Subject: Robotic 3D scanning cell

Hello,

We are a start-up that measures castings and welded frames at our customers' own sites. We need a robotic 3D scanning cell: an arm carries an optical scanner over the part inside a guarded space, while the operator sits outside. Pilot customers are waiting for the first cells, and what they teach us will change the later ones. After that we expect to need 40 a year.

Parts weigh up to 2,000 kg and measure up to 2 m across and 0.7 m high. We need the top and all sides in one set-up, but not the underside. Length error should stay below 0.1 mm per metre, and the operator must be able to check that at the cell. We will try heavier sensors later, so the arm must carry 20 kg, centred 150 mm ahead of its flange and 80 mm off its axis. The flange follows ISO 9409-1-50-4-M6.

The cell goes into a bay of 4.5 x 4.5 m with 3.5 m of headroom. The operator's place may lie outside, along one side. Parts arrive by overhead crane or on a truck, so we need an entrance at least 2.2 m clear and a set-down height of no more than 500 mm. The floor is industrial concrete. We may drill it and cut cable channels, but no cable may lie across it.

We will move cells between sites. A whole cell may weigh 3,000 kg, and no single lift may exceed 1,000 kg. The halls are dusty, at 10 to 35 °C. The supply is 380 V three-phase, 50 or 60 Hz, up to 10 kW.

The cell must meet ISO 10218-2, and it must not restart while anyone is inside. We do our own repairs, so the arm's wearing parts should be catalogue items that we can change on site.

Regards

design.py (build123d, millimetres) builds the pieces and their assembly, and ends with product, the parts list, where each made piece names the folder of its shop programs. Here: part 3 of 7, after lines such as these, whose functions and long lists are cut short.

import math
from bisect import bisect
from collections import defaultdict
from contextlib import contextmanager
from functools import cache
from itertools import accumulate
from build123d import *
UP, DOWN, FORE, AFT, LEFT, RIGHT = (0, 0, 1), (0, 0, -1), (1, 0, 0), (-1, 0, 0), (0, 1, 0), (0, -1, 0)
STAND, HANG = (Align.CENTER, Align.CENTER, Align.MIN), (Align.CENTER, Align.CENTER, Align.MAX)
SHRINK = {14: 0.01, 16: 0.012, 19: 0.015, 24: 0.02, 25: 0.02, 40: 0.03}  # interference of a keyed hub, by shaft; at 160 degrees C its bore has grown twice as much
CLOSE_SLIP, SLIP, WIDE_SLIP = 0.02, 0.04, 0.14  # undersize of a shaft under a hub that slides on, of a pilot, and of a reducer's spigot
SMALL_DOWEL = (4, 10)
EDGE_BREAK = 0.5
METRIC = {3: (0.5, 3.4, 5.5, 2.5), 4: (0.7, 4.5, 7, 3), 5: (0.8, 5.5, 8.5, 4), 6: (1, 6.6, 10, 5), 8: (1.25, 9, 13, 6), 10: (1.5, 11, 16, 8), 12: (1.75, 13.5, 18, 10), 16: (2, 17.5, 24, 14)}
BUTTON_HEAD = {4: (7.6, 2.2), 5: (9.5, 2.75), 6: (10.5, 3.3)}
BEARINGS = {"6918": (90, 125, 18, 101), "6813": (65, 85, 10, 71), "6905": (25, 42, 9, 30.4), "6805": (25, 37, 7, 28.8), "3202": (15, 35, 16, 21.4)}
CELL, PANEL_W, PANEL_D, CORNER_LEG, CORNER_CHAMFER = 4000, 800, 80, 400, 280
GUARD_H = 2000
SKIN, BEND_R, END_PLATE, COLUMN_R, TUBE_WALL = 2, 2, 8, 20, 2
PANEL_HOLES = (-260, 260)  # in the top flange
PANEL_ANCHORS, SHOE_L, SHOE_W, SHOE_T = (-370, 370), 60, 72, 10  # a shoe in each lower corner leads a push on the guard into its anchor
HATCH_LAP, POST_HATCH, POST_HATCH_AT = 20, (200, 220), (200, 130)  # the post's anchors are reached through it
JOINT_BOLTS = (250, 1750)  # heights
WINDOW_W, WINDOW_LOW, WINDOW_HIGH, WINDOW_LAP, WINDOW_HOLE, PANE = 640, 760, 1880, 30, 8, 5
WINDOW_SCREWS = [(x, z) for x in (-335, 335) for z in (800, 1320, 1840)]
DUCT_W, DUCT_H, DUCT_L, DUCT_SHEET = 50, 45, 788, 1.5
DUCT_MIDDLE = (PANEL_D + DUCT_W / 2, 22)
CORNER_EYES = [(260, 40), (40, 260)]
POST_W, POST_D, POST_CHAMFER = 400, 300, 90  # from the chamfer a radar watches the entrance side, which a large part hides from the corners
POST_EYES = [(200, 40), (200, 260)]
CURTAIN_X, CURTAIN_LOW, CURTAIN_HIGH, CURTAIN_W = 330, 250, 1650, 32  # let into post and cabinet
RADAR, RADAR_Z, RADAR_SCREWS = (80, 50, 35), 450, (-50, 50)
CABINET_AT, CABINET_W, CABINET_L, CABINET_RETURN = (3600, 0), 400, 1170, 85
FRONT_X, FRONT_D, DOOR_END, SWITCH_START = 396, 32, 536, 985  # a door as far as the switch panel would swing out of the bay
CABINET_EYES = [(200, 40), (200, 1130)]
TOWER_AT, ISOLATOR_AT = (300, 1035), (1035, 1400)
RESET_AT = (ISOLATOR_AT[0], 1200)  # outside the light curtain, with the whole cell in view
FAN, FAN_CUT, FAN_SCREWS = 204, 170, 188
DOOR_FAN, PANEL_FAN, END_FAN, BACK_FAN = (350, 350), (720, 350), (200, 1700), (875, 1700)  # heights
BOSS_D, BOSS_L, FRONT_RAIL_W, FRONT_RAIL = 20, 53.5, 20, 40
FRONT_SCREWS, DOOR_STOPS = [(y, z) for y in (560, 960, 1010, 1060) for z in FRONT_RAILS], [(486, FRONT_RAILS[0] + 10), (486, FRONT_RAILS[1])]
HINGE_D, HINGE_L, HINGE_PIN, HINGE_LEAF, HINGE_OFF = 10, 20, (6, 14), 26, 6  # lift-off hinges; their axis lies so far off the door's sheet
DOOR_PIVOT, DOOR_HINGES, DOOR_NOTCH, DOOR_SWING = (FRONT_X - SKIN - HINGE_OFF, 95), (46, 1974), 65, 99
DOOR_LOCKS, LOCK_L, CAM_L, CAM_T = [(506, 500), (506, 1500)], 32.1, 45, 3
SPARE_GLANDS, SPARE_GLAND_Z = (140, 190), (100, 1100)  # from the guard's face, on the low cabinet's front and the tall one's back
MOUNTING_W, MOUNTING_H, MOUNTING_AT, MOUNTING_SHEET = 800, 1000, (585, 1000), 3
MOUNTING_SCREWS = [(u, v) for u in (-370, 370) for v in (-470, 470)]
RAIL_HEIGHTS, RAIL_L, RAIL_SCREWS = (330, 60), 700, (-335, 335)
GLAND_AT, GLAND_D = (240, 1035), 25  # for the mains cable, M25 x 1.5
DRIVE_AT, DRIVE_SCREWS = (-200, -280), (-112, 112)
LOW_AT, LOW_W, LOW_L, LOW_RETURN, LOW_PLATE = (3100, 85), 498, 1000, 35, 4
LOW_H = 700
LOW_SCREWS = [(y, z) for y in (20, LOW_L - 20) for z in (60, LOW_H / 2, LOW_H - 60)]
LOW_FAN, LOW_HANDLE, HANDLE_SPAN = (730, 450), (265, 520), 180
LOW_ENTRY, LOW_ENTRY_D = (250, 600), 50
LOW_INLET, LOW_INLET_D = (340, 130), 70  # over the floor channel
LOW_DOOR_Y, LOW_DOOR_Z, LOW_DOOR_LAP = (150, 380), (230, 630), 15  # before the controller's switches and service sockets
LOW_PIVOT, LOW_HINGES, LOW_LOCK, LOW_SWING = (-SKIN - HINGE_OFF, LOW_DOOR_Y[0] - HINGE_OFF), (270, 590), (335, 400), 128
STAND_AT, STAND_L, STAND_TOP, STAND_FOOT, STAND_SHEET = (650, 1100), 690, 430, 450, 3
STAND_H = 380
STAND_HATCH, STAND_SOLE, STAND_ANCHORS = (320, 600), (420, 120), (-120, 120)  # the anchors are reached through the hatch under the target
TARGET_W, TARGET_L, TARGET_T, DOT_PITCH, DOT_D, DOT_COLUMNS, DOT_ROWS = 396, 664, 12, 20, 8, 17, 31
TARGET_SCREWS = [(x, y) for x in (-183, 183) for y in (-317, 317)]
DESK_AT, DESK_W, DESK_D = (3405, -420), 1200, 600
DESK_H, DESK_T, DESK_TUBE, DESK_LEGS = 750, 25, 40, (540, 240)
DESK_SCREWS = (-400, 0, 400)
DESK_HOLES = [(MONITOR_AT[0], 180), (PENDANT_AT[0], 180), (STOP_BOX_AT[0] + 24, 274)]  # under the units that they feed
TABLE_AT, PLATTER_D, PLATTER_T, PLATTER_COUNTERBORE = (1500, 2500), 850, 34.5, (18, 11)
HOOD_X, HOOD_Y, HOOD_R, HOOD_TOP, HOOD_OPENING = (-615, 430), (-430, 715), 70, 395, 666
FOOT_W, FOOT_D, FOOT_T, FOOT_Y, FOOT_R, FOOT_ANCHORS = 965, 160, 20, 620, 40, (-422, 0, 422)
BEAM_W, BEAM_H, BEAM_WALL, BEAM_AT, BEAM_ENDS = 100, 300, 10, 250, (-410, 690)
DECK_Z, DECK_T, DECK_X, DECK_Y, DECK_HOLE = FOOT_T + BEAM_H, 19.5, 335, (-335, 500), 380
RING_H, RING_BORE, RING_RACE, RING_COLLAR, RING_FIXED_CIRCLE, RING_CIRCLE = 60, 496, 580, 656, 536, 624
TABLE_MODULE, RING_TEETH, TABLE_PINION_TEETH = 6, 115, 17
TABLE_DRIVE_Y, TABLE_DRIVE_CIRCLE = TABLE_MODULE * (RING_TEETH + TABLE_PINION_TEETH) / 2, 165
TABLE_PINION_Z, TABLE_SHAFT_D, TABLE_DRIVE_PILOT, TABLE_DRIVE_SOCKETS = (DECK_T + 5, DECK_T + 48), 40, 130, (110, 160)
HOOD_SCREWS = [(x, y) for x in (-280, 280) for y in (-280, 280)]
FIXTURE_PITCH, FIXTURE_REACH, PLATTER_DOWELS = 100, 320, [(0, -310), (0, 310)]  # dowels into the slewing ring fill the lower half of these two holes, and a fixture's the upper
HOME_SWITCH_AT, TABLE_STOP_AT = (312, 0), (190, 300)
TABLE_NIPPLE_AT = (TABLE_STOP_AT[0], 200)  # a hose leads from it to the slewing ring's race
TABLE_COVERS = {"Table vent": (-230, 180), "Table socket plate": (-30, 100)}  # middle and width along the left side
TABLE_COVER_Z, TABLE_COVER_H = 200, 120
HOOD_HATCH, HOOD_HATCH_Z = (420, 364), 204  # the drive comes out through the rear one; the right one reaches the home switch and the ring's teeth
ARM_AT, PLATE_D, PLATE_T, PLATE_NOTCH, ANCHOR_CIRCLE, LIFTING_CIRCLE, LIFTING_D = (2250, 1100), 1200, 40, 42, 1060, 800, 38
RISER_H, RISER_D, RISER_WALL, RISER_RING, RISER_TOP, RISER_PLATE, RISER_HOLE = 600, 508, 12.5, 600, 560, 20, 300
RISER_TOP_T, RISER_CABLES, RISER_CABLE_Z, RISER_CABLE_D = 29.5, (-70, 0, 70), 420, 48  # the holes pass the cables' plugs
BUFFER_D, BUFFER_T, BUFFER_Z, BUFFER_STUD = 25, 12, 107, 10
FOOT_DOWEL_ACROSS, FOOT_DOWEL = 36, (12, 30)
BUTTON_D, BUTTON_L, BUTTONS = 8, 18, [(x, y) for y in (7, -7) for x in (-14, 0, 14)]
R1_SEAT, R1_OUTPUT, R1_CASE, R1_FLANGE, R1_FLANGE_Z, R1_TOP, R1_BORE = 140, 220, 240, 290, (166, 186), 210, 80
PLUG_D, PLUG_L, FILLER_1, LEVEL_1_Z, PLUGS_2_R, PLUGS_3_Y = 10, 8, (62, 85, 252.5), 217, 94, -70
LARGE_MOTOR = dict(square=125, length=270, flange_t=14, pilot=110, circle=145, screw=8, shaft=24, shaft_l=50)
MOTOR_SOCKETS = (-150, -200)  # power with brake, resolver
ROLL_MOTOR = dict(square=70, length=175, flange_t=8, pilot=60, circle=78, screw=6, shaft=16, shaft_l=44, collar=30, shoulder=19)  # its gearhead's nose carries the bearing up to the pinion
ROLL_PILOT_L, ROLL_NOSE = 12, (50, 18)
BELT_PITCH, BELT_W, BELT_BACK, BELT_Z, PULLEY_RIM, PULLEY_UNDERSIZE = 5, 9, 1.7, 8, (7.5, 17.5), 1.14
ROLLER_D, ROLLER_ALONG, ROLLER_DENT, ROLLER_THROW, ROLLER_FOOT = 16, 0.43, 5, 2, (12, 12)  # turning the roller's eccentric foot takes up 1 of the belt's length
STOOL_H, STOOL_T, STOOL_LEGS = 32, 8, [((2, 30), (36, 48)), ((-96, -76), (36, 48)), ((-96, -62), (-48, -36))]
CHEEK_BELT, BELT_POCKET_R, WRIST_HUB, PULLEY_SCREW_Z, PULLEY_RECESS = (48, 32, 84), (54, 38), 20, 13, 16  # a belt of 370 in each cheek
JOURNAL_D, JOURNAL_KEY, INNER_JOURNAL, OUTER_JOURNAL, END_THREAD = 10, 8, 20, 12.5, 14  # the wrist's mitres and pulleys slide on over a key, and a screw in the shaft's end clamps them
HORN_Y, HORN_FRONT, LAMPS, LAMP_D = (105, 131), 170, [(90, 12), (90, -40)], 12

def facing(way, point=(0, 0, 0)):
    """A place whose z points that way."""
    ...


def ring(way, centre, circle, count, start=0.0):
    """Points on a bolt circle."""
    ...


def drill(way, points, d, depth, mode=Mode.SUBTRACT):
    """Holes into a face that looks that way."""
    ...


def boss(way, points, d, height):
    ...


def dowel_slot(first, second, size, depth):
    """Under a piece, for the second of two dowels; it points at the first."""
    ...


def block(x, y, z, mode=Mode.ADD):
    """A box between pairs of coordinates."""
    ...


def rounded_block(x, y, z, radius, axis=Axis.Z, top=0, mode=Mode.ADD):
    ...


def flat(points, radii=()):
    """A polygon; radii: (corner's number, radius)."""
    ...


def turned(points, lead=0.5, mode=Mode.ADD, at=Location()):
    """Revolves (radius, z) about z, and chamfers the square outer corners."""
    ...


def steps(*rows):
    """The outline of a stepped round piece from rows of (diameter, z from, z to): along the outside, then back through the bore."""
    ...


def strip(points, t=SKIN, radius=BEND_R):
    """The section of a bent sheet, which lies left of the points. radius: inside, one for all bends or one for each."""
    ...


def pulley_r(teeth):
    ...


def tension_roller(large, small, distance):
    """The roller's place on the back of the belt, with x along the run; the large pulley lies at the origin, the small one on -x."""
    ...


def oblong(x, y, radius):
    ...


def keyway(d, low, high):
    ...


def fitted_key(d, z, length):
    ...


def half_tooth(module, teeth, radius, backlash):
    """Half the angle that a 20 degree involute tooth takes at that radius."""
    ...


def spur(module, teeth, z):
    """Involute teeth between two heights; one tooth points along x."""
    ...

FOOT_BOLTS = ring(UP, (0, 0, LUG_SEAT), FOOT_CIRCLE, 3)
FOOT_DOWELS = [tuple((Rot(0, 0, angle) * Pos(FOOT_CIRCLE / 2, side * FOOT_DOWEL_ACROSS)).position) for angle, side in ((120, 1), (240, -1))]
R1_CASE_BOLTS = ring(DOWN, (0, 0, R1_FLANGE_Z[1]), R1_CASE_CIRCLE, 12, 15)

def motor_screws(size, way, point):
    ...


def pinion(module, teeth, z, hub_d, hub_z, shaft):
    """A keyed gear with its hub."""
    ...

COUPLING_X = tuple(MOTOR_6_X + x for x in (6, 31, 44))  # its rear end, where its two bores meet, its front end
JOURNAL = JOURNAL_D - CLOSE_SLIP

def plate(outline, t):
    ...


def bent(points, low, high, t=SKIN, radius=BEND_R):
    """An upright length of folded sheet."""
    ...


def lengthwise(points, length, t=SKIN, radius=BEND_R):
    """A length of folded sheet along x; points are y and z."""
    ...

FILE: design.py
def make_guard_panel():
    half, start, relief = PANEL_W / 2, SKIN + BEND_R, 7
    with BuildPart() as panel:
        block((start - half, half - start), (0, SKIN), (start, GUARD_H - start))
        bent([(-half, PANEL_D), (-half, 0), (half, 0), (half, PANEL_D)], relief, GUARD_H - relief)
        lengthwise([(PANEL_D, GUARD_H), (0, GUARD_H), (0, 0), (PANEL_D, 0)], PANEL_W - 2 * relief)
        rounded_block((-WINDOW_W / 2, WINDOW_W / 2), (-1, SKIN + 1), (WINDOW_LOW, WINDOW_HIGH), 30, Axis.Y, mode=Mode.SUBTRACT)
        drill(RIGHT, [(x, 0, z) for x, z in WINDOW_SCREWS], METRIC[6][1], SKIN)
        drill(UP, [(x, PANEL_D / 2, GUARD_H) for x in PANEL_HOLES] + [(x, PANEL_D / 2, SKIN) for x in PANEL_ANCHORS], METRIC[12][1], SKIN)
        drill(FORE, [(half, PANEL_D / 2, z) for z in JOINT_BOLTS], 7, PANEL_W)
    return panel.part


SHOE_TOP = SKIN + SHOE_T


def make_panel_shoe():
    """About its anchor; its +x end is welded to the panel's side flange."""
    end = PANEL_W / 2 - SKIN - PANEL_ANCHORS[1]
    with BuildPart() as shoe:
        plate(oblong((end - SHOE_L, end), (-SHOE_W / 2, SHOE_W / 2), 3)(0), SHOE_T)
        drill(UP, [(0, 0, SHOE_T)], METRIC[12][1], SHOE_T)
    return shoe.part


def make_guard_window():
    with BuildPart() as pane:
        plate(oblong((-WINDOW_W / 2 - WINDOW_LAP, WINDOW_W / 2 + WINDOW_LAP), (WINDOW_LOW - WINDOW_LAP, WINDOW_HIGH + WINDOW_LAP), 10)(0), PANE)
        drill(UP, [(x, z, PANE) for x, z in WINDOW_SCREWS], WINDOW_HOLE, PANE)
    return pane.part


def make_cable_duct():
    """It lies on a panel's shoes, under the anchors' nuts."""
    inner = PANEL_D + 0.5
    with BuildPart() as duct:
        lengthwise([(PANEL_D + DUCT_W, 0), (PANEL_D + DUCT_W, DUCT_H), (inner, DUCT_H), (inner, SHOE_TOP + DUCT_SHEET), (20, SHOE_TOP + DUCT_SHEET)], DUCT_L - 4, DUCT_SHEET)
        drill(UP, [(x, PANEL_D / 2, SHOE_TOP + DUCT_SHEET) for x in PANEL_ANCHORS], METRIC[12][1], DUCT_SHEET)
    return duct.part


COLUMN_Z = (END_PLATE, GUARD_H - END_PLATE)
CORNER_INSIDE = [(CORNER_LEG, PANEL_D), (CORNER_CHAMFER, PANEL_D), (PANEL_D, CORNER_CHAMFER), (PANEL_D, CORNER_LEG)]
CORNER_DUCT = [(CORNER_LEG, PANEL_D + DUCT_W), (CORNER_CHAMFER + 20, PANEL_D + DUCT_W), (PANEL_D + DUCT_W, CORNER_CHAMFER + 20), (PANEL_D + DUCT_W, CORNER_LEG)]
CLINCH_HOLE = 8.7  # M6 self-clinching nut


def make_corner_outer_skin():
    end = PANEL_D - SKIN
    with BuildPart() as skin:
        bent([(end, CORNER_LEG), (0, CORNER_LEG), (0, 0), (CORNER_LEG, 0), (CORNER_LEG, end)], *COLUMN_Z, radius=(BEND_R, COLUMN_R - SKIN, BEND_R))
        drill(FORE, [(CORNER_LEG, PANEL_D / 2, z) for z in JOINT_BOLTS], CLINCH_HOLE, SKIN)
        drill(LEFT, [(PANEL_D / 2, CORNER_LEG, z) for z in JOINT_BOLTS], CLINCH_HOLE, SKIN)
    return skin.part


SHEET_PILOT = 3.7  # for a 4.8 tapping screw
POST_INLET_D = 16
RADAR_PLACE, RADAR_INLET = (Rot(0, 0, 45) * facing(FORE, ((CORNER_CHAMFER + PANEL_D) / math.sqrt(2), 0, z)) for z in (RADAR_Z, DUCT_MIDDLE[1]))
POST_RADAR_PLACE = Rot(0, 0, 225) * facing(FORE, (-POST_CHAMFER / math.sqrt(2), 0, RADAR_Z))


def radar_opening(at):
    with Locations(at):
        block((-RADAR[0] / 2 - 0.5, RADAR[0] / 2 + 0.5), (-RADAR[1] / 2 - 0.5, RADAR[1] / 2 + 0.5), (-SKIN - 1, 1), Mode.SUBTRACT)
        drill(UP, [(u, 0, 1) for u in RADAR_SCREWS], SHEET_PILOT, SKIN + 2)


def make_corner_inner_skin():
    with BuildPart() as skin:
        bent(CORNER_INSIDE, *COLUMN_Z)
        radar_opening(RADAR_PLACE)
        with Locations(RADAR_INLET):
            drill(UP, [(0, 0, 1)], POST_INLET_D, SKIN + 2)
    return skin.part


def make_corner_plate():
    with BuildPart() as end:
        plate(flat([(0, 0), (CORNER_LEG, 0), *CORNER_INSIDE, (0, CORNER_LEG)], [(0, COLUMN_R), (1, 4), (6, 4)]), END_PLATE)
        drill(UP, [(*at, END_PLATE) for at in CORNER_EYES], METRIC[12][1], END_PLATE)
    return end.part


def make_corner_duct_wall():
    with BuildPart() as wall:
        bent(CORNER_DUCT, 0, DUCT_H - SKIN)
    return wall.part


def make_corner_duct_lid():
    with BuildPart() as lid:
        plate(Pos(0, 0, DUCT_H - SKIN) * flat([CORNER_INSIDE[0], (CORNER_CHAMFER + 1, PANEL_D), (PANEL_D, CORNER_CHAMFER + 1), CORNER_INSIDE[3], *CORNER_DUCT[::-1]]), SKIN)
    return lid.part


def column_half(width, depth, low=COLUMN_Z[0], high=COLUMN_Z[1]):
    """A channel whose web lies on y = 0."""
    bent([(0, depth), (0, 0), (width, 0), (width, depth)], low, high, radius=COLUMN_R - SKIN)


CURTAIN_SCREWS = (CURTAIN_LOW - 15, CURTAIN_HIGH + 15)


def curtain_slot(x):
    block((x - CURTAIN_W / 2 - 0.5, x + CURTAIN_W / 2 + 0.5), (-1, SKIN + 1), (CURTAIN_LOW - 0.5, CURTAIN_HIGH + 0.5), Mode.SUBTRACT)
    drill(RIGHT, [(x, 0, z) for z in CURTAIN_SCREWS], SHEET_PILOT, SKIN)


def fan_screws(way, centre):
    return ring(way, centre, FAN_SCREWS * math.sqrt(2), 4, 45)


def fan_opening(way, centre):
    with BuildSketch(facing(way, centre)) as opening:
        RectangleRounded(FAN_CUT, FAN_CUT, 4)
    extrude(opening.sketch, amount=SKIN, both=True, mode=Mode.SUBTRACT)
    drill(way, fan_screws(way, centre), SHEET_PILOT, SKIN)


def hatch_screws(size):
    """Along both upright edges."""
    w, h = size
    return [(u * (w - HATCH_LAP) / 2, v * (h / 2 - HATCH_LAP - 5), 0) for u in (-1, 1) for v in (-1, 0, 1)]


def hatch_opening(at, size, sill=HATCH_LAP):
    w, h = size
    with BuildSketch(at) as opening:
        add(oblong((HATCH_LAP - w / 2, w / 2 - HATCH_LAP), (sill - h / 2, h / 2 - HATCH_LAP), 5)(0))
        with Locations(*hatch_screws(size)):
            Circle(SHEET_PILOT / 2)
    extrude(opening.sketch, amount=SKIN, both=True, mode=Mode.SUBTRACT)


def hatch_lid(size):
    with BuildPart() as lid:
        with BuildSketch():
            RectangleRounded(*size, 6)
            with Locations(*hatch_screws(size)):
                Circle(5.5 / 2, mode=Mode.SUBTRACT)
        extrude(amount=SKIN)
    return lid.part


POST_HATCH_PLACE = facing(RIGHT, (POST_HATCH_AT[0], 0, POST_HATCH_AT[1]))


def make_post_hatch():
    return hatch_lid(POST_HATCH)


def make_post_inner_half():
    with BuildPart() as half:
        bent([(0, POST_D / 2), (0, POST_CHAMFER), (POST_CHAMFER, 0), (POST_W, 0), (POST_W, POST_D / 2)], *COLUMN_Z, radius=(BEND_R, BEND_R, COLUMN_R - SKIN))
        radar_opening(POST_RADAR_PLACE)
        curtain_slot(CURTAIN_X)
        hatch_opening(POST_HATCH_PLACE, POST_HATCH)
    return half.part


def make_post_outer_half():
    with BuildPart() as half:
        column_half(POST_W, POST_D / 2)
        drill(FORE, [(POST_W, PANEL_D / 2, z) for z in JOINT_BOLTS], CLINCH_HOLE, SKIN)
        drill(FORE, [(POST_W, *DUCT_MIDDLE)], POST_INLET_D, SKIN)
    return half.part


def make_post_plate():
    with BuildPart() as end:
        plate(flat([(0, POST_CHAMFER), (POST_CHAMFER, 0), (POST_W, 0), (POST_W, POST_D), (0, POST_D)], [(k, 4 if k < 2 else COLUMN_R) for k in range(5)]), END_PLATE)
        drill(UP, [(*at, END_PLATE) for at in POST_EYES], METRIC[12][1], END_PLATE)
    return end.part


# Cabinets

def make_cabinet_guard_end():
    with BuildPart() as end:
        column_half(CABINET_W, CABINET_RETURN)
        fan_opening(RIGHT, (END_FAN[0], 0, END_FAN[1]))
        drill(AFT, [(0, PANEL_D / 2, z) for z in JOINT_BOLTS], CLINCH_HOLE, SKIN)
    return end.part


def make_cabinet_entrance_end():
    with BuildPart() as end:
        column_half(CABINET_W, CABINET_RETURN)
        fan_opening(RIGHT, (END_FAN[0], 0, END_FAN[1]))
        curtain_slot(CABINET_W - CURTAIN_X)
    return end.part


CABINET_WAY, CABINET_WAY_D = (600, 120), 100  # y and z of the cable way between the two cabinets


def make_cabinet_back():
    with BuildPart() as back:
        block((0, SKIN), (CABINET_RETURN, CABINET_L - CABINET_RETURN), COLUMN_Z)
        fan_opening(AFT, (0, *BACK_FAN))
        drill(AFT, [(0, *CABINET_WAY)], CABINET_WAY_D, SKIN)
        drill(AFT, [(0, y, SPARE_GLAND_Z[1]) for y in SPARE_GLANDS], GLAND_D + 0.5, SKIN)
    return back.part


def cabinet_outline():
    notch, far = FRONT_X - FRONT_D - 1, CABINET_L - CABINET_RETURN
    corners = [(0, 0), (CABINET_W, 0), (CABINET_W, CABINET_RETURN), (notch, CABINET_RETURN), (notch, far), (CABINET_W, far), (CABINET_W, CABINET_L), (0, CABINET_L)]
    return flat(corners, [(k, COLUMN_R) for k in (0, 1, 6, 7)])


def make_cabinet_roof():
    with BuildPart() as roof:
        plate(cabinet_outline(), END_PLATE)
        drill(UP, [(*at, END_PLATE) for at in CABINET_EYES], METRIC[12][1], END_PLATE)
        drill(UP, [(*TOWER_AT, END_PLATE)], 22.5, END_PLATE)
    return roof.part


CABINET_INLET, CABINET_INLET_D = (150, 1000), 80


def make_cabinet_floor():
    with BuildPart() as floor:
        plate(cabinet_outline(), END_PLATE)
        drill(UP, [(*at, END_PLATE) for at in CABINET_EYES], METRIC[12][1], END_PLATE)
        drill(UP, [(*CABINET_INLET, END_PLATE)], CABINET_INLET_D, END_PLATE)
        drill(UP, [(*GLAND_AT, END_PLATE)], GLAND_D, END_PLATE)
    return floor.part


def tube_length(w, h, wall, length):
    """Hollow section along z."""
    with BuildPart() as tube:
        with BuildSketch():
            RectangleRounded(w, h, 2 * wall)
            RectangleRounded(w - 2 * wall, h - 2 * wall, wall, mode=Mode.SUBTRACT)
        extrude(amount=length)
    return tube.part


def make_cabinet_rail():
    return tube_length(FRONT_RAIL_W, FRONT_RAIL, TUBE_WALL, CABINET_L - 2 * CABINET_RETURN)


def make_weld_boss():
    with BuildPart() as post:
        turned(steps((BOSS_D, 0, BOSS_L), (0, BOSS_L, 0)))
        drill(UP, [(0, 0, BOSS_L)], 6, 20)
    return post.part


def front_panel(start, end, notch=7, trim=0):
    """A white pan between the cabinet's ends. notch, trim: what its first flange is cut back at the ends and along the edge."""
    low, high, back = 4, GUARD_H, FRONT_X - FRONT_D
    block((FRONT_X - SKIN, FRONT_X), (start + 4, end - 4), (low + 4, high - 4))
    bent([(back + trim, start), (FRONT_X, start), (FRONT_X, start + 20)], low + notch, high - notch)
    bent([(FRONT_X, end - 20), (FRONT_X, end), (back, end)], low + 7, high - 7)
    extrude(Pos(0, start + 7, 0) * Plane.XZ.location * strip([(back, low), (FRONT_X, low), (FRONT_X, high), (back, high)]), amount=end - start - 14, dir=LEFT)


def make_cabinet_front():
    """The door. Its two key locks catch behind the fan panel's flange."""
    with BuildPart() as front:
        front_panel(CABINET_RETURN + 2, DOOR_END - 1, DOOR_NOTCH, 2)
        fan_opening(FORE, (FRONT_X, *DOOR_FAN))
        drill(FORE, [(FRONT_X, *at) for at in DOOR_LOCKS], 22.5, SKIN)
    return front.part


def make_fan_panel():
    """It closes the half of the opening beside the door, and is unscrewed for access."""
    with BuildPart() as panel:
        front_panel(DOOR_END + 1, SWITCH_START - 1)
        fan_opening(FORE, (FRONT_X, *PANEL_FAN))
        drill(FORE, [(FRONT_X, *at) for at in FRONT_SCREWS if at[0] < SWITCH_START], 7, SKIN)
    return panel.part


def make_switch_panel():
    with BuildPart() as panel:
        front_panel(SWITCH_START + 1, CABINET_L - CABINET_RETURN - 2)
        drill(FORE, [(FRONT_X, *at) for at in FRONT_SCREWS if at[0] > SWITCH_START], 7, SKIN)
        drill(FORE, [(FRONT_X, *at) for at in (ISOLATOR_AT, RESET_AT)], 22.5, SKIN)
    return panel.part


MOUNTING_NUTS = [(u, v, 0) for u in RAIL_SCREWS for v in RAIL_HEIGHTS] + [(DRIVE_AT[0], DRIVE_AT[1] + v, 0) for v in DRIVE_SCREWS]


def make_mounting_plate():
    with BuildPart() as sheet:
        plate(oblong((-MOUNTING_W / 2, MOUNTING_W / 2), (-MOUNTING_H / 2, MOUNTING_H / 2), 6)(0), MOUNTING_SHEET)
        drill(UP, [(*at, MOUNTING_SHEET) for at in MOUNTING_SCREWS], 7, MOUNTING_SHEET)
        drill(DOWN, MOUNTING_NUTS, CLINCH_HOLE, MOUNTING_SHEET)
    return sheet.part

LOW_Z = (LOW_PLATE, LOW_H - LOW_PLATE)


def make_low_cabinet_end():
    with BuildPart() as end:
        bent([(SKIN, LOW_RETURN), (SKIN, 0), (LOW_W - SKIN, 0), (LOW_W - SKIN, LOW_RETURN)], *LOW_Z)
        drill(FORE, [(LOW_W, y, z) for y, z in LOW_SCREWS if y < LOW_RETURN], SHEET_PILOT, LOW_W)
        drill(RIGHT, [(LOW_ENTRY[0], 0, LOW_ENTRY[1])], LOW_ENTRY_D, SKIN)
    return end.part


def make_low_cabinet_plate():
    with BuildPart() as end:
        plate(oblong((0, LOW_W), (0, LOW_L), 6)(0), LOW_PLATE)
    return end.part


def make_low_cabinet_floor():
    with BuildPart() as floor:
        add(make_low_cabinet_plate())
        drill(UP, [(*LOW_INLET, LOW_PLATE)], LOW_INLET_D, LOW_PLATE)
    return floor.part


def low_panel():
    block((0, SKIN), (6, LOW_L - 6), (LOW_Z[0] + 1, LOW_Z[1] - 1))
    drill(AFT, [(0, *at) for at in LOW_SCREWS], 5.5, SKIN)


def make_low_cabinet_front():
    with BuildPart() as front:
        low_panel()
        fan_opening(AFT, (0, *LOW_FAN))
        rounded_block((-1, SKIN + 1), *[(a + LOW_DOOR_LAP, b - LOW_DOOR_LAP) for a, b in (LOW_DOOR_Y, LOW_DOOR_Z)], 5, Axis.X, mode=Mode.SUBTRACT)
        drill(AFT, [(0, y - LOW_AT[1], SPARE_GLAND_Z[0]) for y in SPARE_GLANDS], GLAND_D + 0.5, SKIN)
    return front.part


HANDLE_SCREWS = [(0, LOW_HANDLE[0] + side * HANDLE_SPAN / 2, LOW_HANDLE[1]) for side in (-1, 1)]


def make_low_cabinet_door():
    with BuildPart() as door:
        rounded_block((-SKIN, 0), LOW_DOOR_Y, LOW_DOOR_Z, 6, Axis.X)
        drill(FORE, HANDLE_SCREWS, METRIC[6][1], SKIN)
        drill(FORE, [(0, *LOW_LOCK)], 22.5, SKIN)
    return door.part


def make_low_cabinet_back():
    with BuildPart() as back:
        low_panel()
        drill(AFT, [(0, CABINET_WAY[0] - LOW_AT[1], CABINET_WAY[1])], CABINET_WAY_D + 1, SKIN)
    return back.part


# Calibration stand and desk

STAND_SECTION = [(STAND_TOP / 2, 0), (STAND_TOP / 2, STAND_H), (-STAND_TOP / 2, STAND_H), (STAND_TOP / 2 - STAND_FOOT, 0)]


def make_stand_body():
    with BuildPart() as body:
        extrude(Plane.XZ * strip([STAND_SECTION[0], *STAND_SECTION[1:3], (STAND_SECTION[3][0], 0.2)], STAND_SHEET, 3), amount=STAND_L / 2 - STAND_SHEET, both=True)
        drill(UP, [(*at, STAND_H) for at in TARGET_SCREWS], CLINCH_HOLE, STAND_SHEET)
        with BuildSketch(Plane.XY.offset(STAND_H)):
            RectangleRounded(*STAND_HATCH, 10)
        extrude(amount=-STAND_SHEET, mode=Mode.SUBTRACT)
    return body.part


def make_stand_end():
    with BuildPart() as end:
        plate(flat(STAND_SECTION, [(1, 6), (2, 6)]), STAND_SHEET)
    return end.part


def make_stand_sole():
    with BuildPart() as sole:
        with BuildSketch():
            RectangleRounded(*STAND_SOLE, 5)
        extrude(amount=END_PLATE)
        drill(UP, [(x, 0, END_PLATE) for x in STAND_ANCHORS], METRIC[12][1], END_PLATE)
    return sole.part


TARGET_DOTS = [((i - DOT_COLUMNS // 2) * DOT_PITCH, (j - DOT_ROWS // 2) * DOT_PITCH) for j in range(DOT_ROWS) for i in range(DOT_COLUMNS)]
TARGET_MARKS = [(0, -2 * DOT_PITCH), (0, 2 * DOT_PITCH), (-DOT_PITCH, 0), (DOT_PITCH, 0), (-DOT_PITCH, -DOT_PITCH)]
DOT_DEPTH, LARGE_DOT_D = 0.5, 14


def make_calibration_target():
    """White dots lie in a black plate, and five larger ones tell its way up."""
    with BuildPart() as target:
        plate(oblong((-TARGET_W / 2, TARGET_W / 2), (-TARGET_L / 2, TARGET_L / 2), 6)(0), TARGET_T)
        drill(UP, [(*at, TARGET_T) for at in TARGET_SCREWS], METRIC[6][1], TARGET_T)
        drill(UP, [(*at, TARGET_T) for at in TARGET_MARKS], LARGE_DOT_D, DOT_DEPTH)
        drill(UP, [(*at, TARGET_T) for at in TARGET_DOTS if at not in TARGET_MARKS], DOT_D, DOT_DEPTH)
    return target.part


DESK_UNDER = DESK_H - DESK_T
DESK_PILOTS = [(x, side * DESK_LEGS[1], 0) for x in DESK_SCREWS for side in (-1, 1)]


def make_desk_top():
    with BuildPart() as top:
        plate(oblong((-DESK_W / 2, DESK_W / 2), (-DESK_D / 2, DESK_D / 2), 5)(0), DESK_T)
        drill(DOWN, DESK_PILOTS, 3.5, 22)
        drill(DOWN, [(*at, 0) for at in DESK_HOLES], 20, DESK_T)
    return top.part


def make_desk_leg():
    return tube_length(DESK_TUBE, DESK_TUBE, TUBE_WALL, DESK_UNDER)


def make_desk_end_rail():
    return tube_length(DESK_TUBE, DESK_TUBE, TUBE_WALL, 2 * DESK_LEGS[1] - DESK_TUBE)


def make_desk_long_rail():
    length = 2 * DESK_LEGS[0] - DESK_TUBE
    with BuildPart() as rail:
        add(tube_length(DESK_TUBE, DESK_TUBE, TUBE_WALL, length))
        drill(LEFT, [(0, DESK_TUBE / 2, length / 2 + x) for x in DESK_SCREWS], 5.5, DESK_TUBE)
    return rail.part


# Floor plate and riser

ANCHORS = ring(UP, (0, 0, PLATE_T), ANCHOR_CIRCLE, 16, 11.25)
LIFTING_HOLES = [ring(UP, (0, 0, PLATE_T), LIFTING_CIRCLE, 16, 22.5)[k] for k in (0, 6, 8, 14)]
RISER_Z = (PLATE_T + RISER_PLATE, RISER_H - RISER_TOP_T)


def make_floor_plate():
    with BuildPart() as floor:
        with BuildSketch():
            Circle(PLATE_D / 2)
            with Locations((0, -PLATE_D / 2)):
                RegularPolygon(PLATE_NOTCH, 4, mode=Mode.SUBTRACT)
        extrude(amount=PLATE_T)
        drill(UP, [(0, 0, PLATE_T)], RISER_HOLE, PLATE_T)
        drill(UP, LIFTING_HOLES, LIFTING_D, PLATE_T)
        drill(UP, ANCHORS, METRIC[16][1], PLATE_T)
    return floor.part


def make_riser_ring():
    with BuildPart() as foot:
        Cylinder(RISER_RING / 2, RISER_PLATE, align=STAND)
        drill(UP, [(0, 0, RISER_PLATE)], RISER_D - 60, RISER_PLATE)
    return foot.part


def make_riser_tube():
    with BuildPart() as tube:
        turned(steps((RISER_D, *RISER_Z), (RISER_D - 2 * RISER_WALL, *RISER_Z[::-1])), 0)
        for y in RISER_CABLES:
            drill(AFT, [(-RISER_D / 2, y, RISER_CABLE_Z)], RISER_CABLE_D, 40)
    return tube.part


def make_riser_top():
    with BuildPart() as top:
        Cylinder(RISER_TOP / 2, RISER_TOP_T, align=STAND)
        drill(UP, [(0, 0, RISER_TOP_T)], RISER_HOLE, RISER_TOP_T)
        drill(UP, [(x, y, RISER_TOP_T) for x, y, _ in FOOT_BOLTS], 16, RISER_TOP_T)
        drill(UP, [(x, y, RISER_TOP_T) for x, y, _ in FOOT_DOWELS], FOOT_DOWEL[0], RISER_TOP_T)
    return top.part


# Turntable

HOOD_MIDDLE = (sum(HOOD_X) / 2, sum(HOOD_Y) / 2 - 2.5)
RING_Z = DECK_Z + DECK_T
RING_BOLTS = ring(UP, (0, 0, 0), RING_FIXED_CIRCLE, 16, 11.25)
RING_DOWELS, PLATTER_DOWEL = ring(UP, (0, 0, 0), RING_FIXED_CIRCLE, 2), (16, 40)
PLATTER_SLOT, PLATTER_SLOT_DEPTH = (PLATTER_DOWEL[0] + 2, PLATTER_DOWEL[0] + CLOSE_SLIP), PLATTER_DOWEL[1] / 2 + 1  # for the slewing ring's second dowel
PLATTER_BOLTS, PLATTER_BOLT_HOLE = ring(UP, (0, 0, 0), RING_CIRCLE, 24, 7.5), 11.5  # wide for M10, as the dowels locate the platter
TABLE_DRIVE_SCREWS = ring(DOWN, (0, TABLE_DRIVE_Y, 0), TABLE_DRIVE_CIRCLE, 4, 45)
FIXTURE_HOLES = [(x, y) for i in range(-4, 5) for j in range(-4, 5) if math.hypot(x := (i + j) * FIXTURE_PITCH / math.sqrt(2), y := (i - j) * FIXTURE_PITCH / math.sqrt(2)) < FIXTURE_REACH]


def make_table_foot():
    with BuildPart() as foot:
        plate(flat([(-FOOT_W / 2, -FOOT_D), (FOOT_W / 2, -FOOT_D), (FOOT_W / 2, 0), (-FOOT_W / 2, 0)], [(2, FOOT_R), (3, FOOT_R)]), FOOT_T)
        drill(UP, [(x, -24, FOOT_T) for x in FOOT_ANCHORS], METRIC[16][1], FOOT_T)
    return foot.part


def make_table_beam():
    return tube_length(BEAM_W, BEAM_H, BEAM_WALL, BEAM_ENDS[1] - BEAM_ENDS[0])


def make_table_cross_beam():
    return tube_length(BEAM_W, BEAM_H, BEAM_WALL, 2 * BEAM_AT - BEAM_W)


def make_table_deck():
    with BuildPart() as deck:
        plate(oblong((-DECK_X, DECK_X), DECK_Y, 20)(0), DECK_T)
        drill(UP, [(0, 0, DECK_T)], DECK_HOLE, DECK_T)
        drill(UP, [(0, TABLE_DRIVE_Y, DECK_T)], TABLE_DRIVE_PILOT + 1, DECK_T)  # with room to set the mesh
        drill(DOWN, RING_BOLTS + RING_DOWELS, 12, DECK_T)
        drill(DOWN, TABLE_DRIVE_SCREWS, 10, DECK_T)
        drill(DOWN, [(*HOME_SWITCH_AT, 0)], 12, DECK_T)
    return deck.part


def make_table_pinion():
    return pinion(TABLE_MODULE, TABLE_PINION_TEETH, TABLE_PINION_Z, 60, (12, TABLE_PINION_Z[0]), TABLE_SHAFT_D)


def make_platter():
    with BuildPart() as platter:
        Cylinder(PLATTER_D / 2, PLATTER_T, align=STAND)
        chamfer(platter.edges().group_by(Axis.Z)[-1], EDGE_BREAK)
        drill(UP, [(*at, PLATTER_T) for at in FIXTURE_HOLES], 12, PLATTER_T)
        drill(UP, [(*at, PLATTER_T) for at in PLATTER_DOWELS], PLATTER_DOWEL[0], PLATTER_T)
        dowel_slot(*[(*at, 0) for at in PLATTER_DOWELS], PLATTER_SLOT, PLATTER_SLOT_DEPTH)
        drill(UP, [(x, y, PLATTER_T) for x, y, _ in PLATTER_BOLTS], *PLATTER_COUNTERBORE)
        drill(DOWN, PLATTER_BOLTS, PLATTER_BOLT_HOLE, PLATTER_T)
    return platter.part


HOOD_Z, HOOD_SEAM = (FOOT_T, HOOD_TOP - SKIN), 160  # the halves meet so far from the left side


def table_cover_screws(name):
    middle, width = TABLE_COVERS[name]
    return [(HOOD_X[0], middle + u * (width / 2 - 8), TABLE_COVER_Z + v * (TABLE_COVER_H / 2 - 8)) for u in (-1, 1) for v in (-1, 1)]


def make_hood_left_side():
    seam = HOOD_X[0] + HOOD_SEAM
    with BuildPart() as side:
        bent([(seam, HOOD_Y[1]), (HOOD_X[0], HOOD_Y[1]), (HOOD_X[0], HOOD_Y[0]), (seam, HOOD_Y[0])], *HOOD_Z, radius=HOOD_R - SKIN)
        drill(AFT, [(HOOD_X[0], *TABLE_STOP_AT)], 22.5, SKIN)
        drill(AFT, [(HOOD_X[0], *TABLE_NIPPLE_AT)], PLUG_D + 0.5, SKIN)
        for name, (middle, width) in TABLE_COVERS.items():
            block((HOOD_X[0] - 1, HOOD_X[0] + 3), (middle - width / 2 + 16, middle + width / 2 - 16), (TABLE_COVER_Z - TABLE_COVER_H / 2 + 16, TABLE_COVER_Z + TABLE_COVER_H / 2 - 16), Mode.SUBTRACT)
            drill(AFT, table_cover_screws(name), SHEET_PILOT, SKIN)
    return side.part


HOOD_HATCH_PLACES = (facing(LEFT, (0, HOOD_Y[1], HOOD_HATCH_Z)) * Rot(0, 0, 180), facing(FORE, (HOOD_X[1], 0, HOOD_HATCH_Z)))


def make_hood_hatch():
    return hatch_lid(HOOD_HATCH)


def make_hood_right_side():
    seam = HOOD_X[0] + HOOD_SEAM
    with BuildPart() as side:
        bent([(seam, HOOD_Y[0]), (HOOD_X[1], HOOD_Y[0]), (HOOD_X[1], HOOD_Y[1]), (seam, HOOD_Y[1])], *HOOD_Z, radius=HOOD_R - SKIN)
        for at, sill in zip(HOOD_HATCH_PLACES, (-HATCH_LAP, 2 * HATCH_LAP)):
            hatch_opening(at, HOOD_HATCH, sill)
    return side.part


def make_hood_top():
    with BuildPart() as top:
        plate(oblong(HOOD_X, HOOD_Y, HOOD_R)(0), SKIN)
        drill(UP, [(0, 0, SKIN)], HOOD_OPENING, SKIN)
        drill(UP, [(*at, SKIN) for at in HOOD_SCREWS], 7, SKIN)
    return top.part


# Bought parts, drawn to their outside sizes. A screw's origin is under its head, and its shank points to -z

def socket_screw(d, length, head_d, head_h, dome=False):
    with BuildPart() as screw:
        head = [(head_d / 2, 0.15 * head_h), (0.4 * head_d, 0.65 * head_h), (0.24 * head_d, head_h)] if dome else [(head_d / 2, 0.9 * head_h), (0.44 * head_d, head_h)]
        turned([(0, -length), (d / 2, -length), (d / 2, 0), (head_d / 2, 0), *head, (0, head_h)], 0)
        with BuildSketch(Plane.XY.offset(head_h)):
            RegularPolygon(0.3 * d if dome else METRIC[d][3] / 2, 6, major_radius=False)
        extrude(amount=-0.55 * head_h, mode=Mode.SUBTRACT)
    return screw.part


def make_cap_screw(d, length):
    return socket_screw(d, length, METRIC[d][2], d)


def make_button_screw(d, length):
    return socket_screw(d, length, *BUTTON_HEAD[d], dome=True)


def make_tapping_screw(length):
    with BuildPart() as screw:
        turned([(0, -length), (0.5, -length), (2.4, 3.8 - length), (2.4, 0), (4.55, 0), (4.55, 2.3), (3, 4), (0, 4)], 0)
    return screw.part


def make_plug():
    """DIN 906; its taper is drawn straight"""
    with BuildPart() as plug:
        Cylinder(PLUG_D / 2, PLUG_L, align=HANG)
        with BuildSketch():
            RegularPolygon(2.5, 6, major_radius=False)
        extrude(amount=-4, mode=Mode.SUBTRACT)
    return plug.part


def make_o_ring():
    with BuildPart() as seal:
        Torus(29, 1.5)
    return seal.part


def hexagon(across, low, high):
    with BuildSketch(Plane.XY.offset(low)) as sketch:
        RegularPolygon(across / 2, 6, major_radius=False)
    extrude(sketch.sketch, amount=high - low)


def make_anchor(d, grip):
    """Stud, washer and nut; the stud's length in the concrete is left off"""
    with BuildPart() as anchor:
        turned(steps((d, -grip, 0), (1.9 * d, 0, 0.18 * d), (d, 0.18 * d, 1.3 * d), (0, 1.3 * d, -grip)), 0)
        hexagon(1.5 * d, 0.18 * d, d)
    return anchor.part


def make_nut(d, across, height):
    with BuildPart() as nut:
        hexagon(across, 0, height)
        drill(UP, [(0, 0, height)], d, height)
    return nut.part


def make_window_nut():
    with BuildPart() as nut:
        turned(steps((18, 0, 1.6), (0, 1.6, 0)), 0)
        hexagon(10, 1.6, 7.6)
        drill(UP, [(0, 0, 7.6)], 6, 7.6)
    return nut.part


def make_cable_bush(hole, wall):
    """In sheet a lip springs out behind; in a thick wall it sits tight."""
    r = hole / 2
    shank = [(r - 0.5, -7), (r, -3.8), (r + 0.7, -2.8), (r + 0.7, -SKIN), (r, -SKIN), (r, 0)] if wall == SKIN else [(r - 0.5, -wall), (r + 0.3, 2 - wall), (r + 0.3, 0)]
    with BuildPart() as bush:
        turned([*shank, (r + 4, 0), (r + 4, 2), (r - 2, 3), (r - 3, 2), (r - 3, shank[0][1])], 0)
    return bush.part


def make_mains_gland():
    with BuildPart() as gland:
        turned([(0, -END_PLATE), (GLAND_D / 2, -END_PLATE), (GLAND_D / 2, 12), (14.5, 12), (14.5, 22), (10, 27), (0, 27)], 0)
        hexagon(30, 0, 5)
        hexagon(30, 12, 20)
        drill(UP, [(0, 0, 27)], 14.2, 27 + END_PLATE)
    return gland.part


def make_spare_gland():
    """Shut by its blanking insert."""
    with BuildPart() as gland:
        turned([(0, -END_PLATE), (GLAND_D / 2, -END_PLATE), (GLAND_D / 2, 12), (14.5, 12), (14.5, 22), (7, 27), (0, 27)], 0)
        hexagon(30, 0, 5)
    return gland.part


def make_fitting(thread_l, tail, nose):
    """A hose fitting M10 x 1. tail, nose: diameter and length behind its thread and before its hexagon."""
    with BuildPart() as fitting:
        hexagon(14, 0, 6)
        boss(DOWN, [(0, 0, 0)], PLUG_D, thread_l)
        if tail:
            boss(DOWN, [(0, 0, -thread_l)], *tail)
        boss(UP, [(0, 0, 6)], *nose)
    return fitting.part


def make_buffer():
    with BuildPart() as buffer:
        turned(steps((8, -BUFFER_STUD, 0), (BUFFER_D, 0, BUFFER_T), (0, BUFFER_T, -BUFFER_STUD)), 1)
    return buffer.part


def make_hinge_pin(reach):
    """The lower half of a lift-off hinge; its arm reaches so far along x."""
    with BuildPart() as half:
        turned(steps((HINGE_D, -HINGE_L, 0), (HINGE_PIN[0] - 0.1, 0, HINGE_PIN[1]), (0, HINGE_PIN[1], -HINGE_L)))
        block((0, reach), (1 - HINGE_D / 2, HINGE_D / 2 - 1), (1 - HINGE_L, -1))
    return half.part


def make_hinge_socket():
    with BuildPart() as half:
        turned(steps((HINGE_D, 0, HINGE_L), (0, HINGE_L, 0)))
        block((HINGE_OFF - 3, HINGE_OFF), (0, HINGE_LEAF), (1, HINGE_L - 1))
        drill(DOWN, [(0, 0, 0)], HINGE_PIN[0], HINGE_PIN[1] + 1)
    return half.part


LOCK_BARREL, LOCK_SQUARE, LOCK_LUG = 14, 8, 30


def lock_lug(r, z, angle, mode=Mode.ADD):
    with Locations((0, 0, z[0])):
        Cylinder(r, z[1] - z[0], angle, align=(Align.NONE, Align.NONE, Align.NONE), mode=mode)


def make_lock_housing():
    with BuildPart() as housing:
        turned(steps((22, -30, 0), (28, 0, 4), (LOCK_BARREL + 0.1, 4, -30)))
        lock_lug(9.1, (-20.05, -13.95), 90 + LOCK_LUG, Mode.SUBTRACT)
    return housing.part


def make_lock_barrel():
    end = 0.3 - LOCK_L - CAM_T
    with BuildPart() as barrel:
        turned(steps((LOCK_BARREL, -LOCK_L, 4), (0, 4, -LOCK_L)))
        lock_lug(9, (-20, -14), LOCK_LUG)
        block((-LOCK_SQUARE / 2, LOCK_SQUARE / 2), (-LOCK_SQUARE / 2, LOCK_SQUARE / 2), (end, -LOCK_L))
        block((-4, 4), (-1, 1), (-6, 4), Mode.SUBTRACT)
        drill(DOWN, [(0, 0, end)], 4, END_THREAD)
    return barrel.part


def make_lock_cam(grip):
    """grip: how far behind the door's face it catches."""
    half = LOCK_SQUARE / 2 + 0.05
    with BuildPart() as cam:
        rounded_block((-10, CAM_L), (-10, 10), (-LOCK_L - CAM_T, -LOCK_L), 4)
        if grip < LOCK_L:
            block((22, 22 + CAM_T), (-10, 10), (-LOCK_L, -grip))
            block((22, CAM_L), (-10, 10), (-grip - CAM_T, -grip))
            block((22 + CAM_T, CAM_L), (-10, 10), (-LOCK_L - CAM_T, -LOCK_L), Mode.SUBTRACT)
        block((-half, half), (-half, half), (-LOCK_L - CAM_T, -LOCK_L), Mode.SUBTRACT)
    return cam.part


def make_earth_stud():
    with BuildPart() as stud:
        turned(steps((16, 0, 2), (13, 2, 5), (6, 5, 16), (0, 16, 0)), 0)
        hexagon(10, 5, 10)
    return stud.part


def make_brake_button():
    with BuildPart() as button:
        turned(steps((BUTTON_D, -BUTTON_L, 0), (11.5, 0, 1.5), (6.5, 1.5, 2.3), (0, 2.3, -BUTTON_L)), 0.3)
    return button.part


def make_scanner_lamp():
    with BuildPart() as lamp:
        turned([(0, -10), (LAMP_D / 2, -10), (LAMP_D / 2, 0), (8, 0), (8, 1.5), (5, 3), (0, 3)], 0)
    return lamp.part


def make_sleeve(outside, bore, low, high):
    with BuildPart() as sleeve:
        turned(steps((outside, low, high), (bore, high, low)), 0)
    return sleeve.part


def make_dowel(d, length):
    return make_sleeve(d, 0, 0, length)


def make_diamond_pin():
    """A small dowel whose upper half is relieved to two lands across x; it leaves room along y"""
    d, length = SMALL_DOWEL
    with BuildPart() as pin:
        Cylinder((d - CLOSE_SLIP) / 2, length, align=STAND)
        with BuildSketch(Plane.XY.offset(length / 2)):
            Circle(d)
            Polygon((0.7 * d, 0), (0, 0.35 * d), (-0.7 * d, 0), (0, -0.35 * d), mode=Mode.SUBTRACT)
        extrude(amount=length / 2, mode=Mode.SUBTRACT)
    return pin.part


def make_clinch_nut():
    with BuildPart() as nut:
        turned(steps((CLINCH_HOLE, -0.9, 0), (11, 0, 4), (6, 4, -0.9)), 0)
    return nut.part


def make_standoff(length):
    with BuildPart() as standoff:
        hexagon(5.5, 0, length)
        drill(UP, [(0, 0, length)], 3, 7)
        boss(DOWN, [(0, 0, 0)], 3, 6)
    return standoff.part


def make_eye_bolt():
    with BuildPart() as eye:  # DIN 580 M12
        turned(steps((12, -20, 0), (30, 0, 9), (0, 9, -20)), 1)
        with Locations(facing(FORE, (0, 0, 27))):
            Torus(21, 6)
    return eye.part


def make_key(d, length):
    with BuildPart() as key:
        fitted_key(d, 0, length)
    return key.part


def make_inner_ring(size):
    bore, _, width, shoulder = BEARINGS[size]
    return make_sleeve(shoulder, bore, 0, width)


def make_outer_ring(size):
    """With the balls and shields, which stand back from the faces."""
    _, outside, width, shoulder = BEARINGS[size]
    race = outside - 0.3 * (outside - shoulder)
    with BuildPart() as outer:
        turned([(shoulder / 2 + 0.05, 0.3), (race / 2, 0.3), (race / 2, 0), (outside / 2, 0), (outside / 2, width), (race / 2, width), (race / 2, width - 0.3), (shoulder / 2 + 0.05, width - 0.3)], 0)
    return outer.part


def make_lip_seal(shaft, outside, width):
    r, big = shaft / 2, outside / 2
    with BuildPart() as seal:
        turned([(big, 0), (big, width), (r + 0.6, width), (r + 0.6, 0.5 * width), (r, 0.3 * width), (r + 0.8, 0.1 * width), (r + 1.8, 0.3 * width), (r + 1.8, width - 1.5), (big - 1.5, width - 1.5), (big - 1.5, 0)], 0)
    return seal.part


def mitre_toe(module, teeth, face, *_):
    """How far the small face of a mitre gear lies from the tip of its cone."""
    pitch, lean = module * teeth / 2, math.sqrt(0.5)
    return (pitch + 1.25 * module * lean) * (1 - face * lean / pitch)


def make_mitre_gear(module, teeth, face, hub_d, hub_end, bore, half_turned, tight=0):
    """A straight mitre gear whose cone has its tip at the origin; a tooth or, half turned, a gap lies on the keyway."""
    pitch, lean = module * teeth / 2, math.sqrt(0.5)
    cone, virtual = pitch / lean, teeth / lean
    toe = 1 - face / cone
    heel = lambda rise: (pitch + rise * lean, pitch - rise * lean)  # radius and height on the back cone
    points = []
    for k in range(teeth):
        flank = [(rise, half_tooth(module, virtual, cone + rise, 0.05 * module) / lean) for rise in (-1.25 * module, -0.3 * module, 0.35 * module, module)]
        for rise, angle in [(r, -a) for r, a in flank] + flank[::-1]:
            radius, angle = heel(rise)[0] / heel(rise)[1], angle + 2 * math.pi * (k + half_turned / 2) / teeth
            points.append((radius * math.cos(angle), radius * math.sin(angle)))
    root, tip = heel(-1.25 * module), heel(1.1 * module)
    rim = heel(-1.8 * module)
    with BuildPart() as gear:
        add(Solid.make_loft([Wire.make_polygon([(x * z, y * z, z) for x, y in points]) for z in (0.5 * pitch, 1.3 * pitch)], ruled=True))
        turned([(0, root[1] * toe), (root[0] * toe - 0.3, root[1] * toe), (tip[0] * toe, tip[1] * toe), tip, rim, (0, rim[1])], 0, Mode.INTERSECT)
        boss(UP, [(0, 0, rim[1] - 0.5)], hub_d, hub_end - rim[1] + 0.5)
        drill(UP, [(0, 0, hub_end)], bore - tight, hub_end)
        keyway(bore, 0, hub_end)
    return gear.part


def make_pulley(teeth, flange_outside, hub_d, hub_z, bore, tight):
    """One flange; its partner has the other, so the belt slides on between them."""
    r, (low, high) = pulley_r(teeth), PULLEY_RIM
    with BuildPart() as pulley:
        boss(UP, [(0, 0, low)], 2 * r, high - low)
        with Locations((0, 0, low)), PolarLocations(r - 0.6, teeth):
            Cylinder(1.5, high - low, align=STAND, mode=Mode.SUBTRACT)
        boss(UP, [(0, 0, high if flange_outside else low - 1)], 2 * r + 5, 1)
        boss(UP, [(0, 0, hub_z[0])], hub_d, hub_z[1] - hub_z[0])
        drill(UP, [(0, 0, STOOL_H)], bore - tight, STOOL_H)
        keyway(bore, 0, STOOL_H)
        if bore == JOURNAL_D:
            drill(UP, [(0, 0, high + 1)], PULLEY_RECESS, high + 1 - PULLEY_SCREW_Z)  # for the end washer
    return pulley.part


def belt_path(wheels):
    """The outline round wheels (x, y, radius) that follow each other anticlockwise; one with a negative radius presses in from outside."""
    pairs = list(zip(wheels, wheels[1:] + wheels[:1]))
    headings = [math.atan2(b[1] - a[1], b[0] - a[0]) + math.asin((a[2] - b[2]) / math.dist(a[:2], b[:2])) for a, b in pairs]
    on = lambda wheel, angle: (wheel[0] + wheel[2] * math.sin(angle), wheel[1] - wheel[2] * math.cos(angle))
    with BuildSketch() as sketch:
        with BuildLine():
            for (a, b), before, angle in zip(pairs, headings[-1:] + headings, headings):
                turn = (angle - before) % math.copysign(2 * math.pi, a[2])
                ThreePointArc(on(a, before), on(a, before + turn / 2), on(a, angle))
                Line(on(a, angle), on(b, angle))
        make_face()
    return sketch.face()


def make_timing_belt(large, small, distance):
    """Its back; the teeth are left off"""
    x, y, _ = tension_roller(large, small, distance).position
    with BuildPart() as band:
        for out, mode in ((BELT_BACK, Mode.ADD), (0, Mode.SUBTRACT)):
            wheels = [(0, 0, pulley_r(large) + out), (x, y, out - BELT_BACK - ROLLER_D / 2), (-distance, 0, pulley_r(small) + out)]
            extrude(Pos(0, 0, BELT_Z) * belt_path(wheels), amount=BELT_W, dir=UP, mode=mode)
    return band.part


def make_tension_roller():
    """Roller and eccentric foot stand as one piece"""
    low, high = PULLEY_RIM
    with BuildPart() as roller:
        boss(UP, [(0, 0, 0)], ROLLER_FOOT[0], low)
        boss(UP, [(0, 0, low)], ROLLER_D, high - low)
        drill(UP, [(ROLLER_THROW, 0, high)], 7.5, high - ROLLER_FOOT[1])
        drill(UP, [(ROLLER_THROW, 0, high)], METRIC[4][1], high)
    return roller.part


def make_coupling():
    rear, middle, front = COUPLING_X
    with BuildPart() as coupling:
        turned(steps((26, rear, front), (JOURNAL, front, middle), (14 + SHRINK[14], middle, rear)))
        keyway(14, rear, middle)
        keyway(JOURNAL_D, middle, front)
    return coupling.part


# Servo motors: the flange lies on z = 0, the shaft points to +z

def motor_layout(size):
    """Diameter of the winding, and where winding, brake and resolver end."""
    return 0.86 * size["square"], -0.56 * size["length"], -0.76 * size["length"], -0.9 * size["length"]


def motor_outside(size, body_cut):
    square, length, t = size["square"], size["length"], size["flange_t"]
    with BuildSketch(Plane.XY.offset(-t)) as flange:
        Rectangle(square, square)
        Circle(size["circle"] / 2 + size["screw"], mode=Mode.INTERSECT)
    extrude(flange.sketch, amount=t)
    with BuildSketch(Plane.XY.offset(-length)) as body:
        Rectangle(square, square)
        chamfer(body.vertices(), body_cut)
    extrude(body.sketch, amount=length - t)
    turned(steps((size["pilot"] - SLIP, -1, 3), (0, 3, -1)))
    drill(UP, motor_screws(size, UP, (0, 0, 0)), METRIC[size["screw"]][1], t)


def angled_plug(y, z):
    """On the side at y; the cable leaves it at z, toward the flange."""
    rounded_block((-9, 9), (y - math.copysign(2, y), y + math.copysign(15, y)), (z - 30, z), 3)


def make_motor_case(size):
    winding, _, brake, resolver = motor_layout(size)
    with BuildPart() as case:
        motor_outside(size, 0.29 * size["square"])
        chamfer(case.edges().group_by(Axis.Z)[0], 4)
        if size is LARGE_MOTOR:
            boss(RIGHT, [(0, 1 - size["square"] / 2, z) for z in MOTOR_SOCKETS], 26, 21)
        else:
            angled_plug(size["square"] / 2, -110)
        drill(UP, [(0, 0, -size["flange_t"] - 6)], winding, -brake - size["flange_t"] - 6)
        drill(UP, [(0, 0, brake)], 54, brake - resolver + 6)
        drill(UP, [(0, 0, 3)], size["shaft"] + 6.1, 30)
    return case.part


def make_motor_stator(size):
    winding, end, _, _ = motor_layout(size)
    return make_sleeve(winding, 0.52 * size["square"] + 1.2, end, -size["flange_t"] - 14)


def make_motor_brake(size):
    winding, end, brake, _ = motor_layout(size)
    return make_sleeve(winding, 20.1, brake, end - 18)


def make_motor_resolver(size):
    _, _, brake, resolver = motor_layout(size)
    return make_sleeve(54, 12.1, resolver, resolver + 20)


def make_motor_rotor(size):
    _, end, brake, resolver = motor_layout(size)
    core = -size["flange_t"] - 24
    with BuildPart() as rotor:
        turned(steps((12, resolver, brake), (20, brake, end + 10), (0.52 * size["square"], end + 10, core), (size["shaft"] + 6, core, 2), (size["shaft"] + SHRINK[size["shaft"]], 2, size["shaft_l"]), (0, size["shaft_l"], resolver)))
        fitted_key(size["shaft"], size["shaft_l"] - 15, 22)
    return rotor.part


def make_small_motor_case(size):
    with BuildPart() as case:
        motor_outside(size, 0.32 * size["square"])
        angled_plug(-size["square"] / 2, -100)
        if size is ROLL_MOTOR:
            turned(steps((size["pilot"] - SLIP, 2, ROLL_PILOT_L), (ROLL_NOSE[0], ROLL_PILOT_L, ROLL_NOSE[1]), (0, ROLL_NOSE[1], 2)))
        drill(UP, [(0, 0, size["shoulder"])], size["collar"] + 0.1, size["shoulder"] + 40)
    return case.part


def make_small_motor_shaft(size):
    d, shoulder, end = size["shaft"], size["shoulder"], size["shaft_l"]
    with BuildPart() as shaft:
        turned(steps((size["collar"], -39.9, shoulder), (d + SHRINK[d], shoulder, end), (0, end, -39.9)))
        fitted_key(d, end - 12, 18)
    return shaft.part


def make_table_drive():
    """Right-angle planetary gearhead, with its servo motor along +y."""
    with BuildPart() as drive:
        rounded_block((-71, 71), (-71, 71), (-15, 0), 12)
        turned(steps((TABLE_DRIVE_PILOT, -1, 10), (0, 10, -1)))
        boss(DOWN, [(0, 0, -15)], 130, 90)
        rounded_block((-48, 48), (-60, 70), (-210, -105), 10, Axis.Y)
        rounded_block((-65, 65), (70, 290), (-225, -95), 22, Axis.Y)
        boss(FORE, [(64, y, -160) for y in TABLE_DRIVE_SOCKETS], 26, 21)
        drill(UP, ring(UP, (0, 0, 0), TABLE_DRIVE_CIRCLE, 4, 45), METRIC[10][1], 15)
        drill(UP, [(0, 0, 10)], 55.1, 90)
    return drive.part


def make_table_drive_shaft():
    with BuildPart() as shaft:
        turned(steps((55, -79.9, 12), (TABLE_SHAFT_D + SHRINK[TABLE_SHAFT_D], 12, TABLE_PINION_Z[1]), (0, TABLE_PINION_Z[1], -79.9)))
        fitted_key(TABLE_SHAFT_D, 40, 45)
    return shaft.part


def make_slewing_inner_ring():
    with BuildPart() as inner:
        turned(steps((RING_RACE - 0.2, 0, 22), (RING_RACE + 16, 22, 38), (RING_RACE - 0.2, 38, RING_H - 8), (RING_BORE, RING_H - 8, 0)), 0)
        drill(UP, [(x, y, RING_H - 8) for x, y, _ in RING_BOLTS], 20, 13)
        drill(DOWN, RING_BOLTS, METRIC[12][1], RING_H)
        drill(DOWN, [(y, x, 0) for x, y, _ in RING_DOWELS], FOOT_DOWEL[0], FOOT_DOWEL[1] / 2 + 3)
    return inner.part


def make_slewing_outer_ring():
    with BuildPart() as outer:
        spur(TABLE_MODULE, RING_TEETH, (6, 47))
        boss(UP, [(0, 0, 47)], RING_COLLAR, RING_H - 47)
        turned(steps((RING_RACE, 0, 21.9), (RING_RACE + 16.2, 21.9, 38.1), (RING_RACE, 38.1, RING_H), (0, RING_H, 0)), 0, Mode.SUBTRACT)
        drill(UP, [(x, y, RING_H) for x, y, _ in PLATTER_BOLTS], 10, 24)
        drill(UP, [(y, x, RING_H) for x, y in PLATTER_DOWELS], PLATTER_DOWEL[0], PLATTER_DOWEL[1] / 2)
        drill(DOWN, [(0, HOME_SWITCH_AT[0], 6)], 14, 5)  # the home mark
    return outer.part


# Cycloidal reducers: case, output and input. Their main bearings are the collar between case and output

def make_base_reducer_case():
    low, collar = R1_SEAT + 6, R1_FLANGE_Z
    with BuildPart() as case:
        turned(steps((R1_CASE - WIDE_SLIP, low, collar[0]), (R1_FLANGE, *collar), (R1_CASE - WIDE_SLIP, collar[1], R1_TOP), (200.1, R1_TOP, collar[1] + 0.05), (212.1, collar[1] + 0.05, collar[0] - 0.05), (200.1, collar[0] - 0.05, low)))
        drill(DOWN, [(x, y, collar[0]) for x, y, _ in R1_CASE_BOLTS], METRIC[10][1], collar[1] - collar[0])
    return case.part
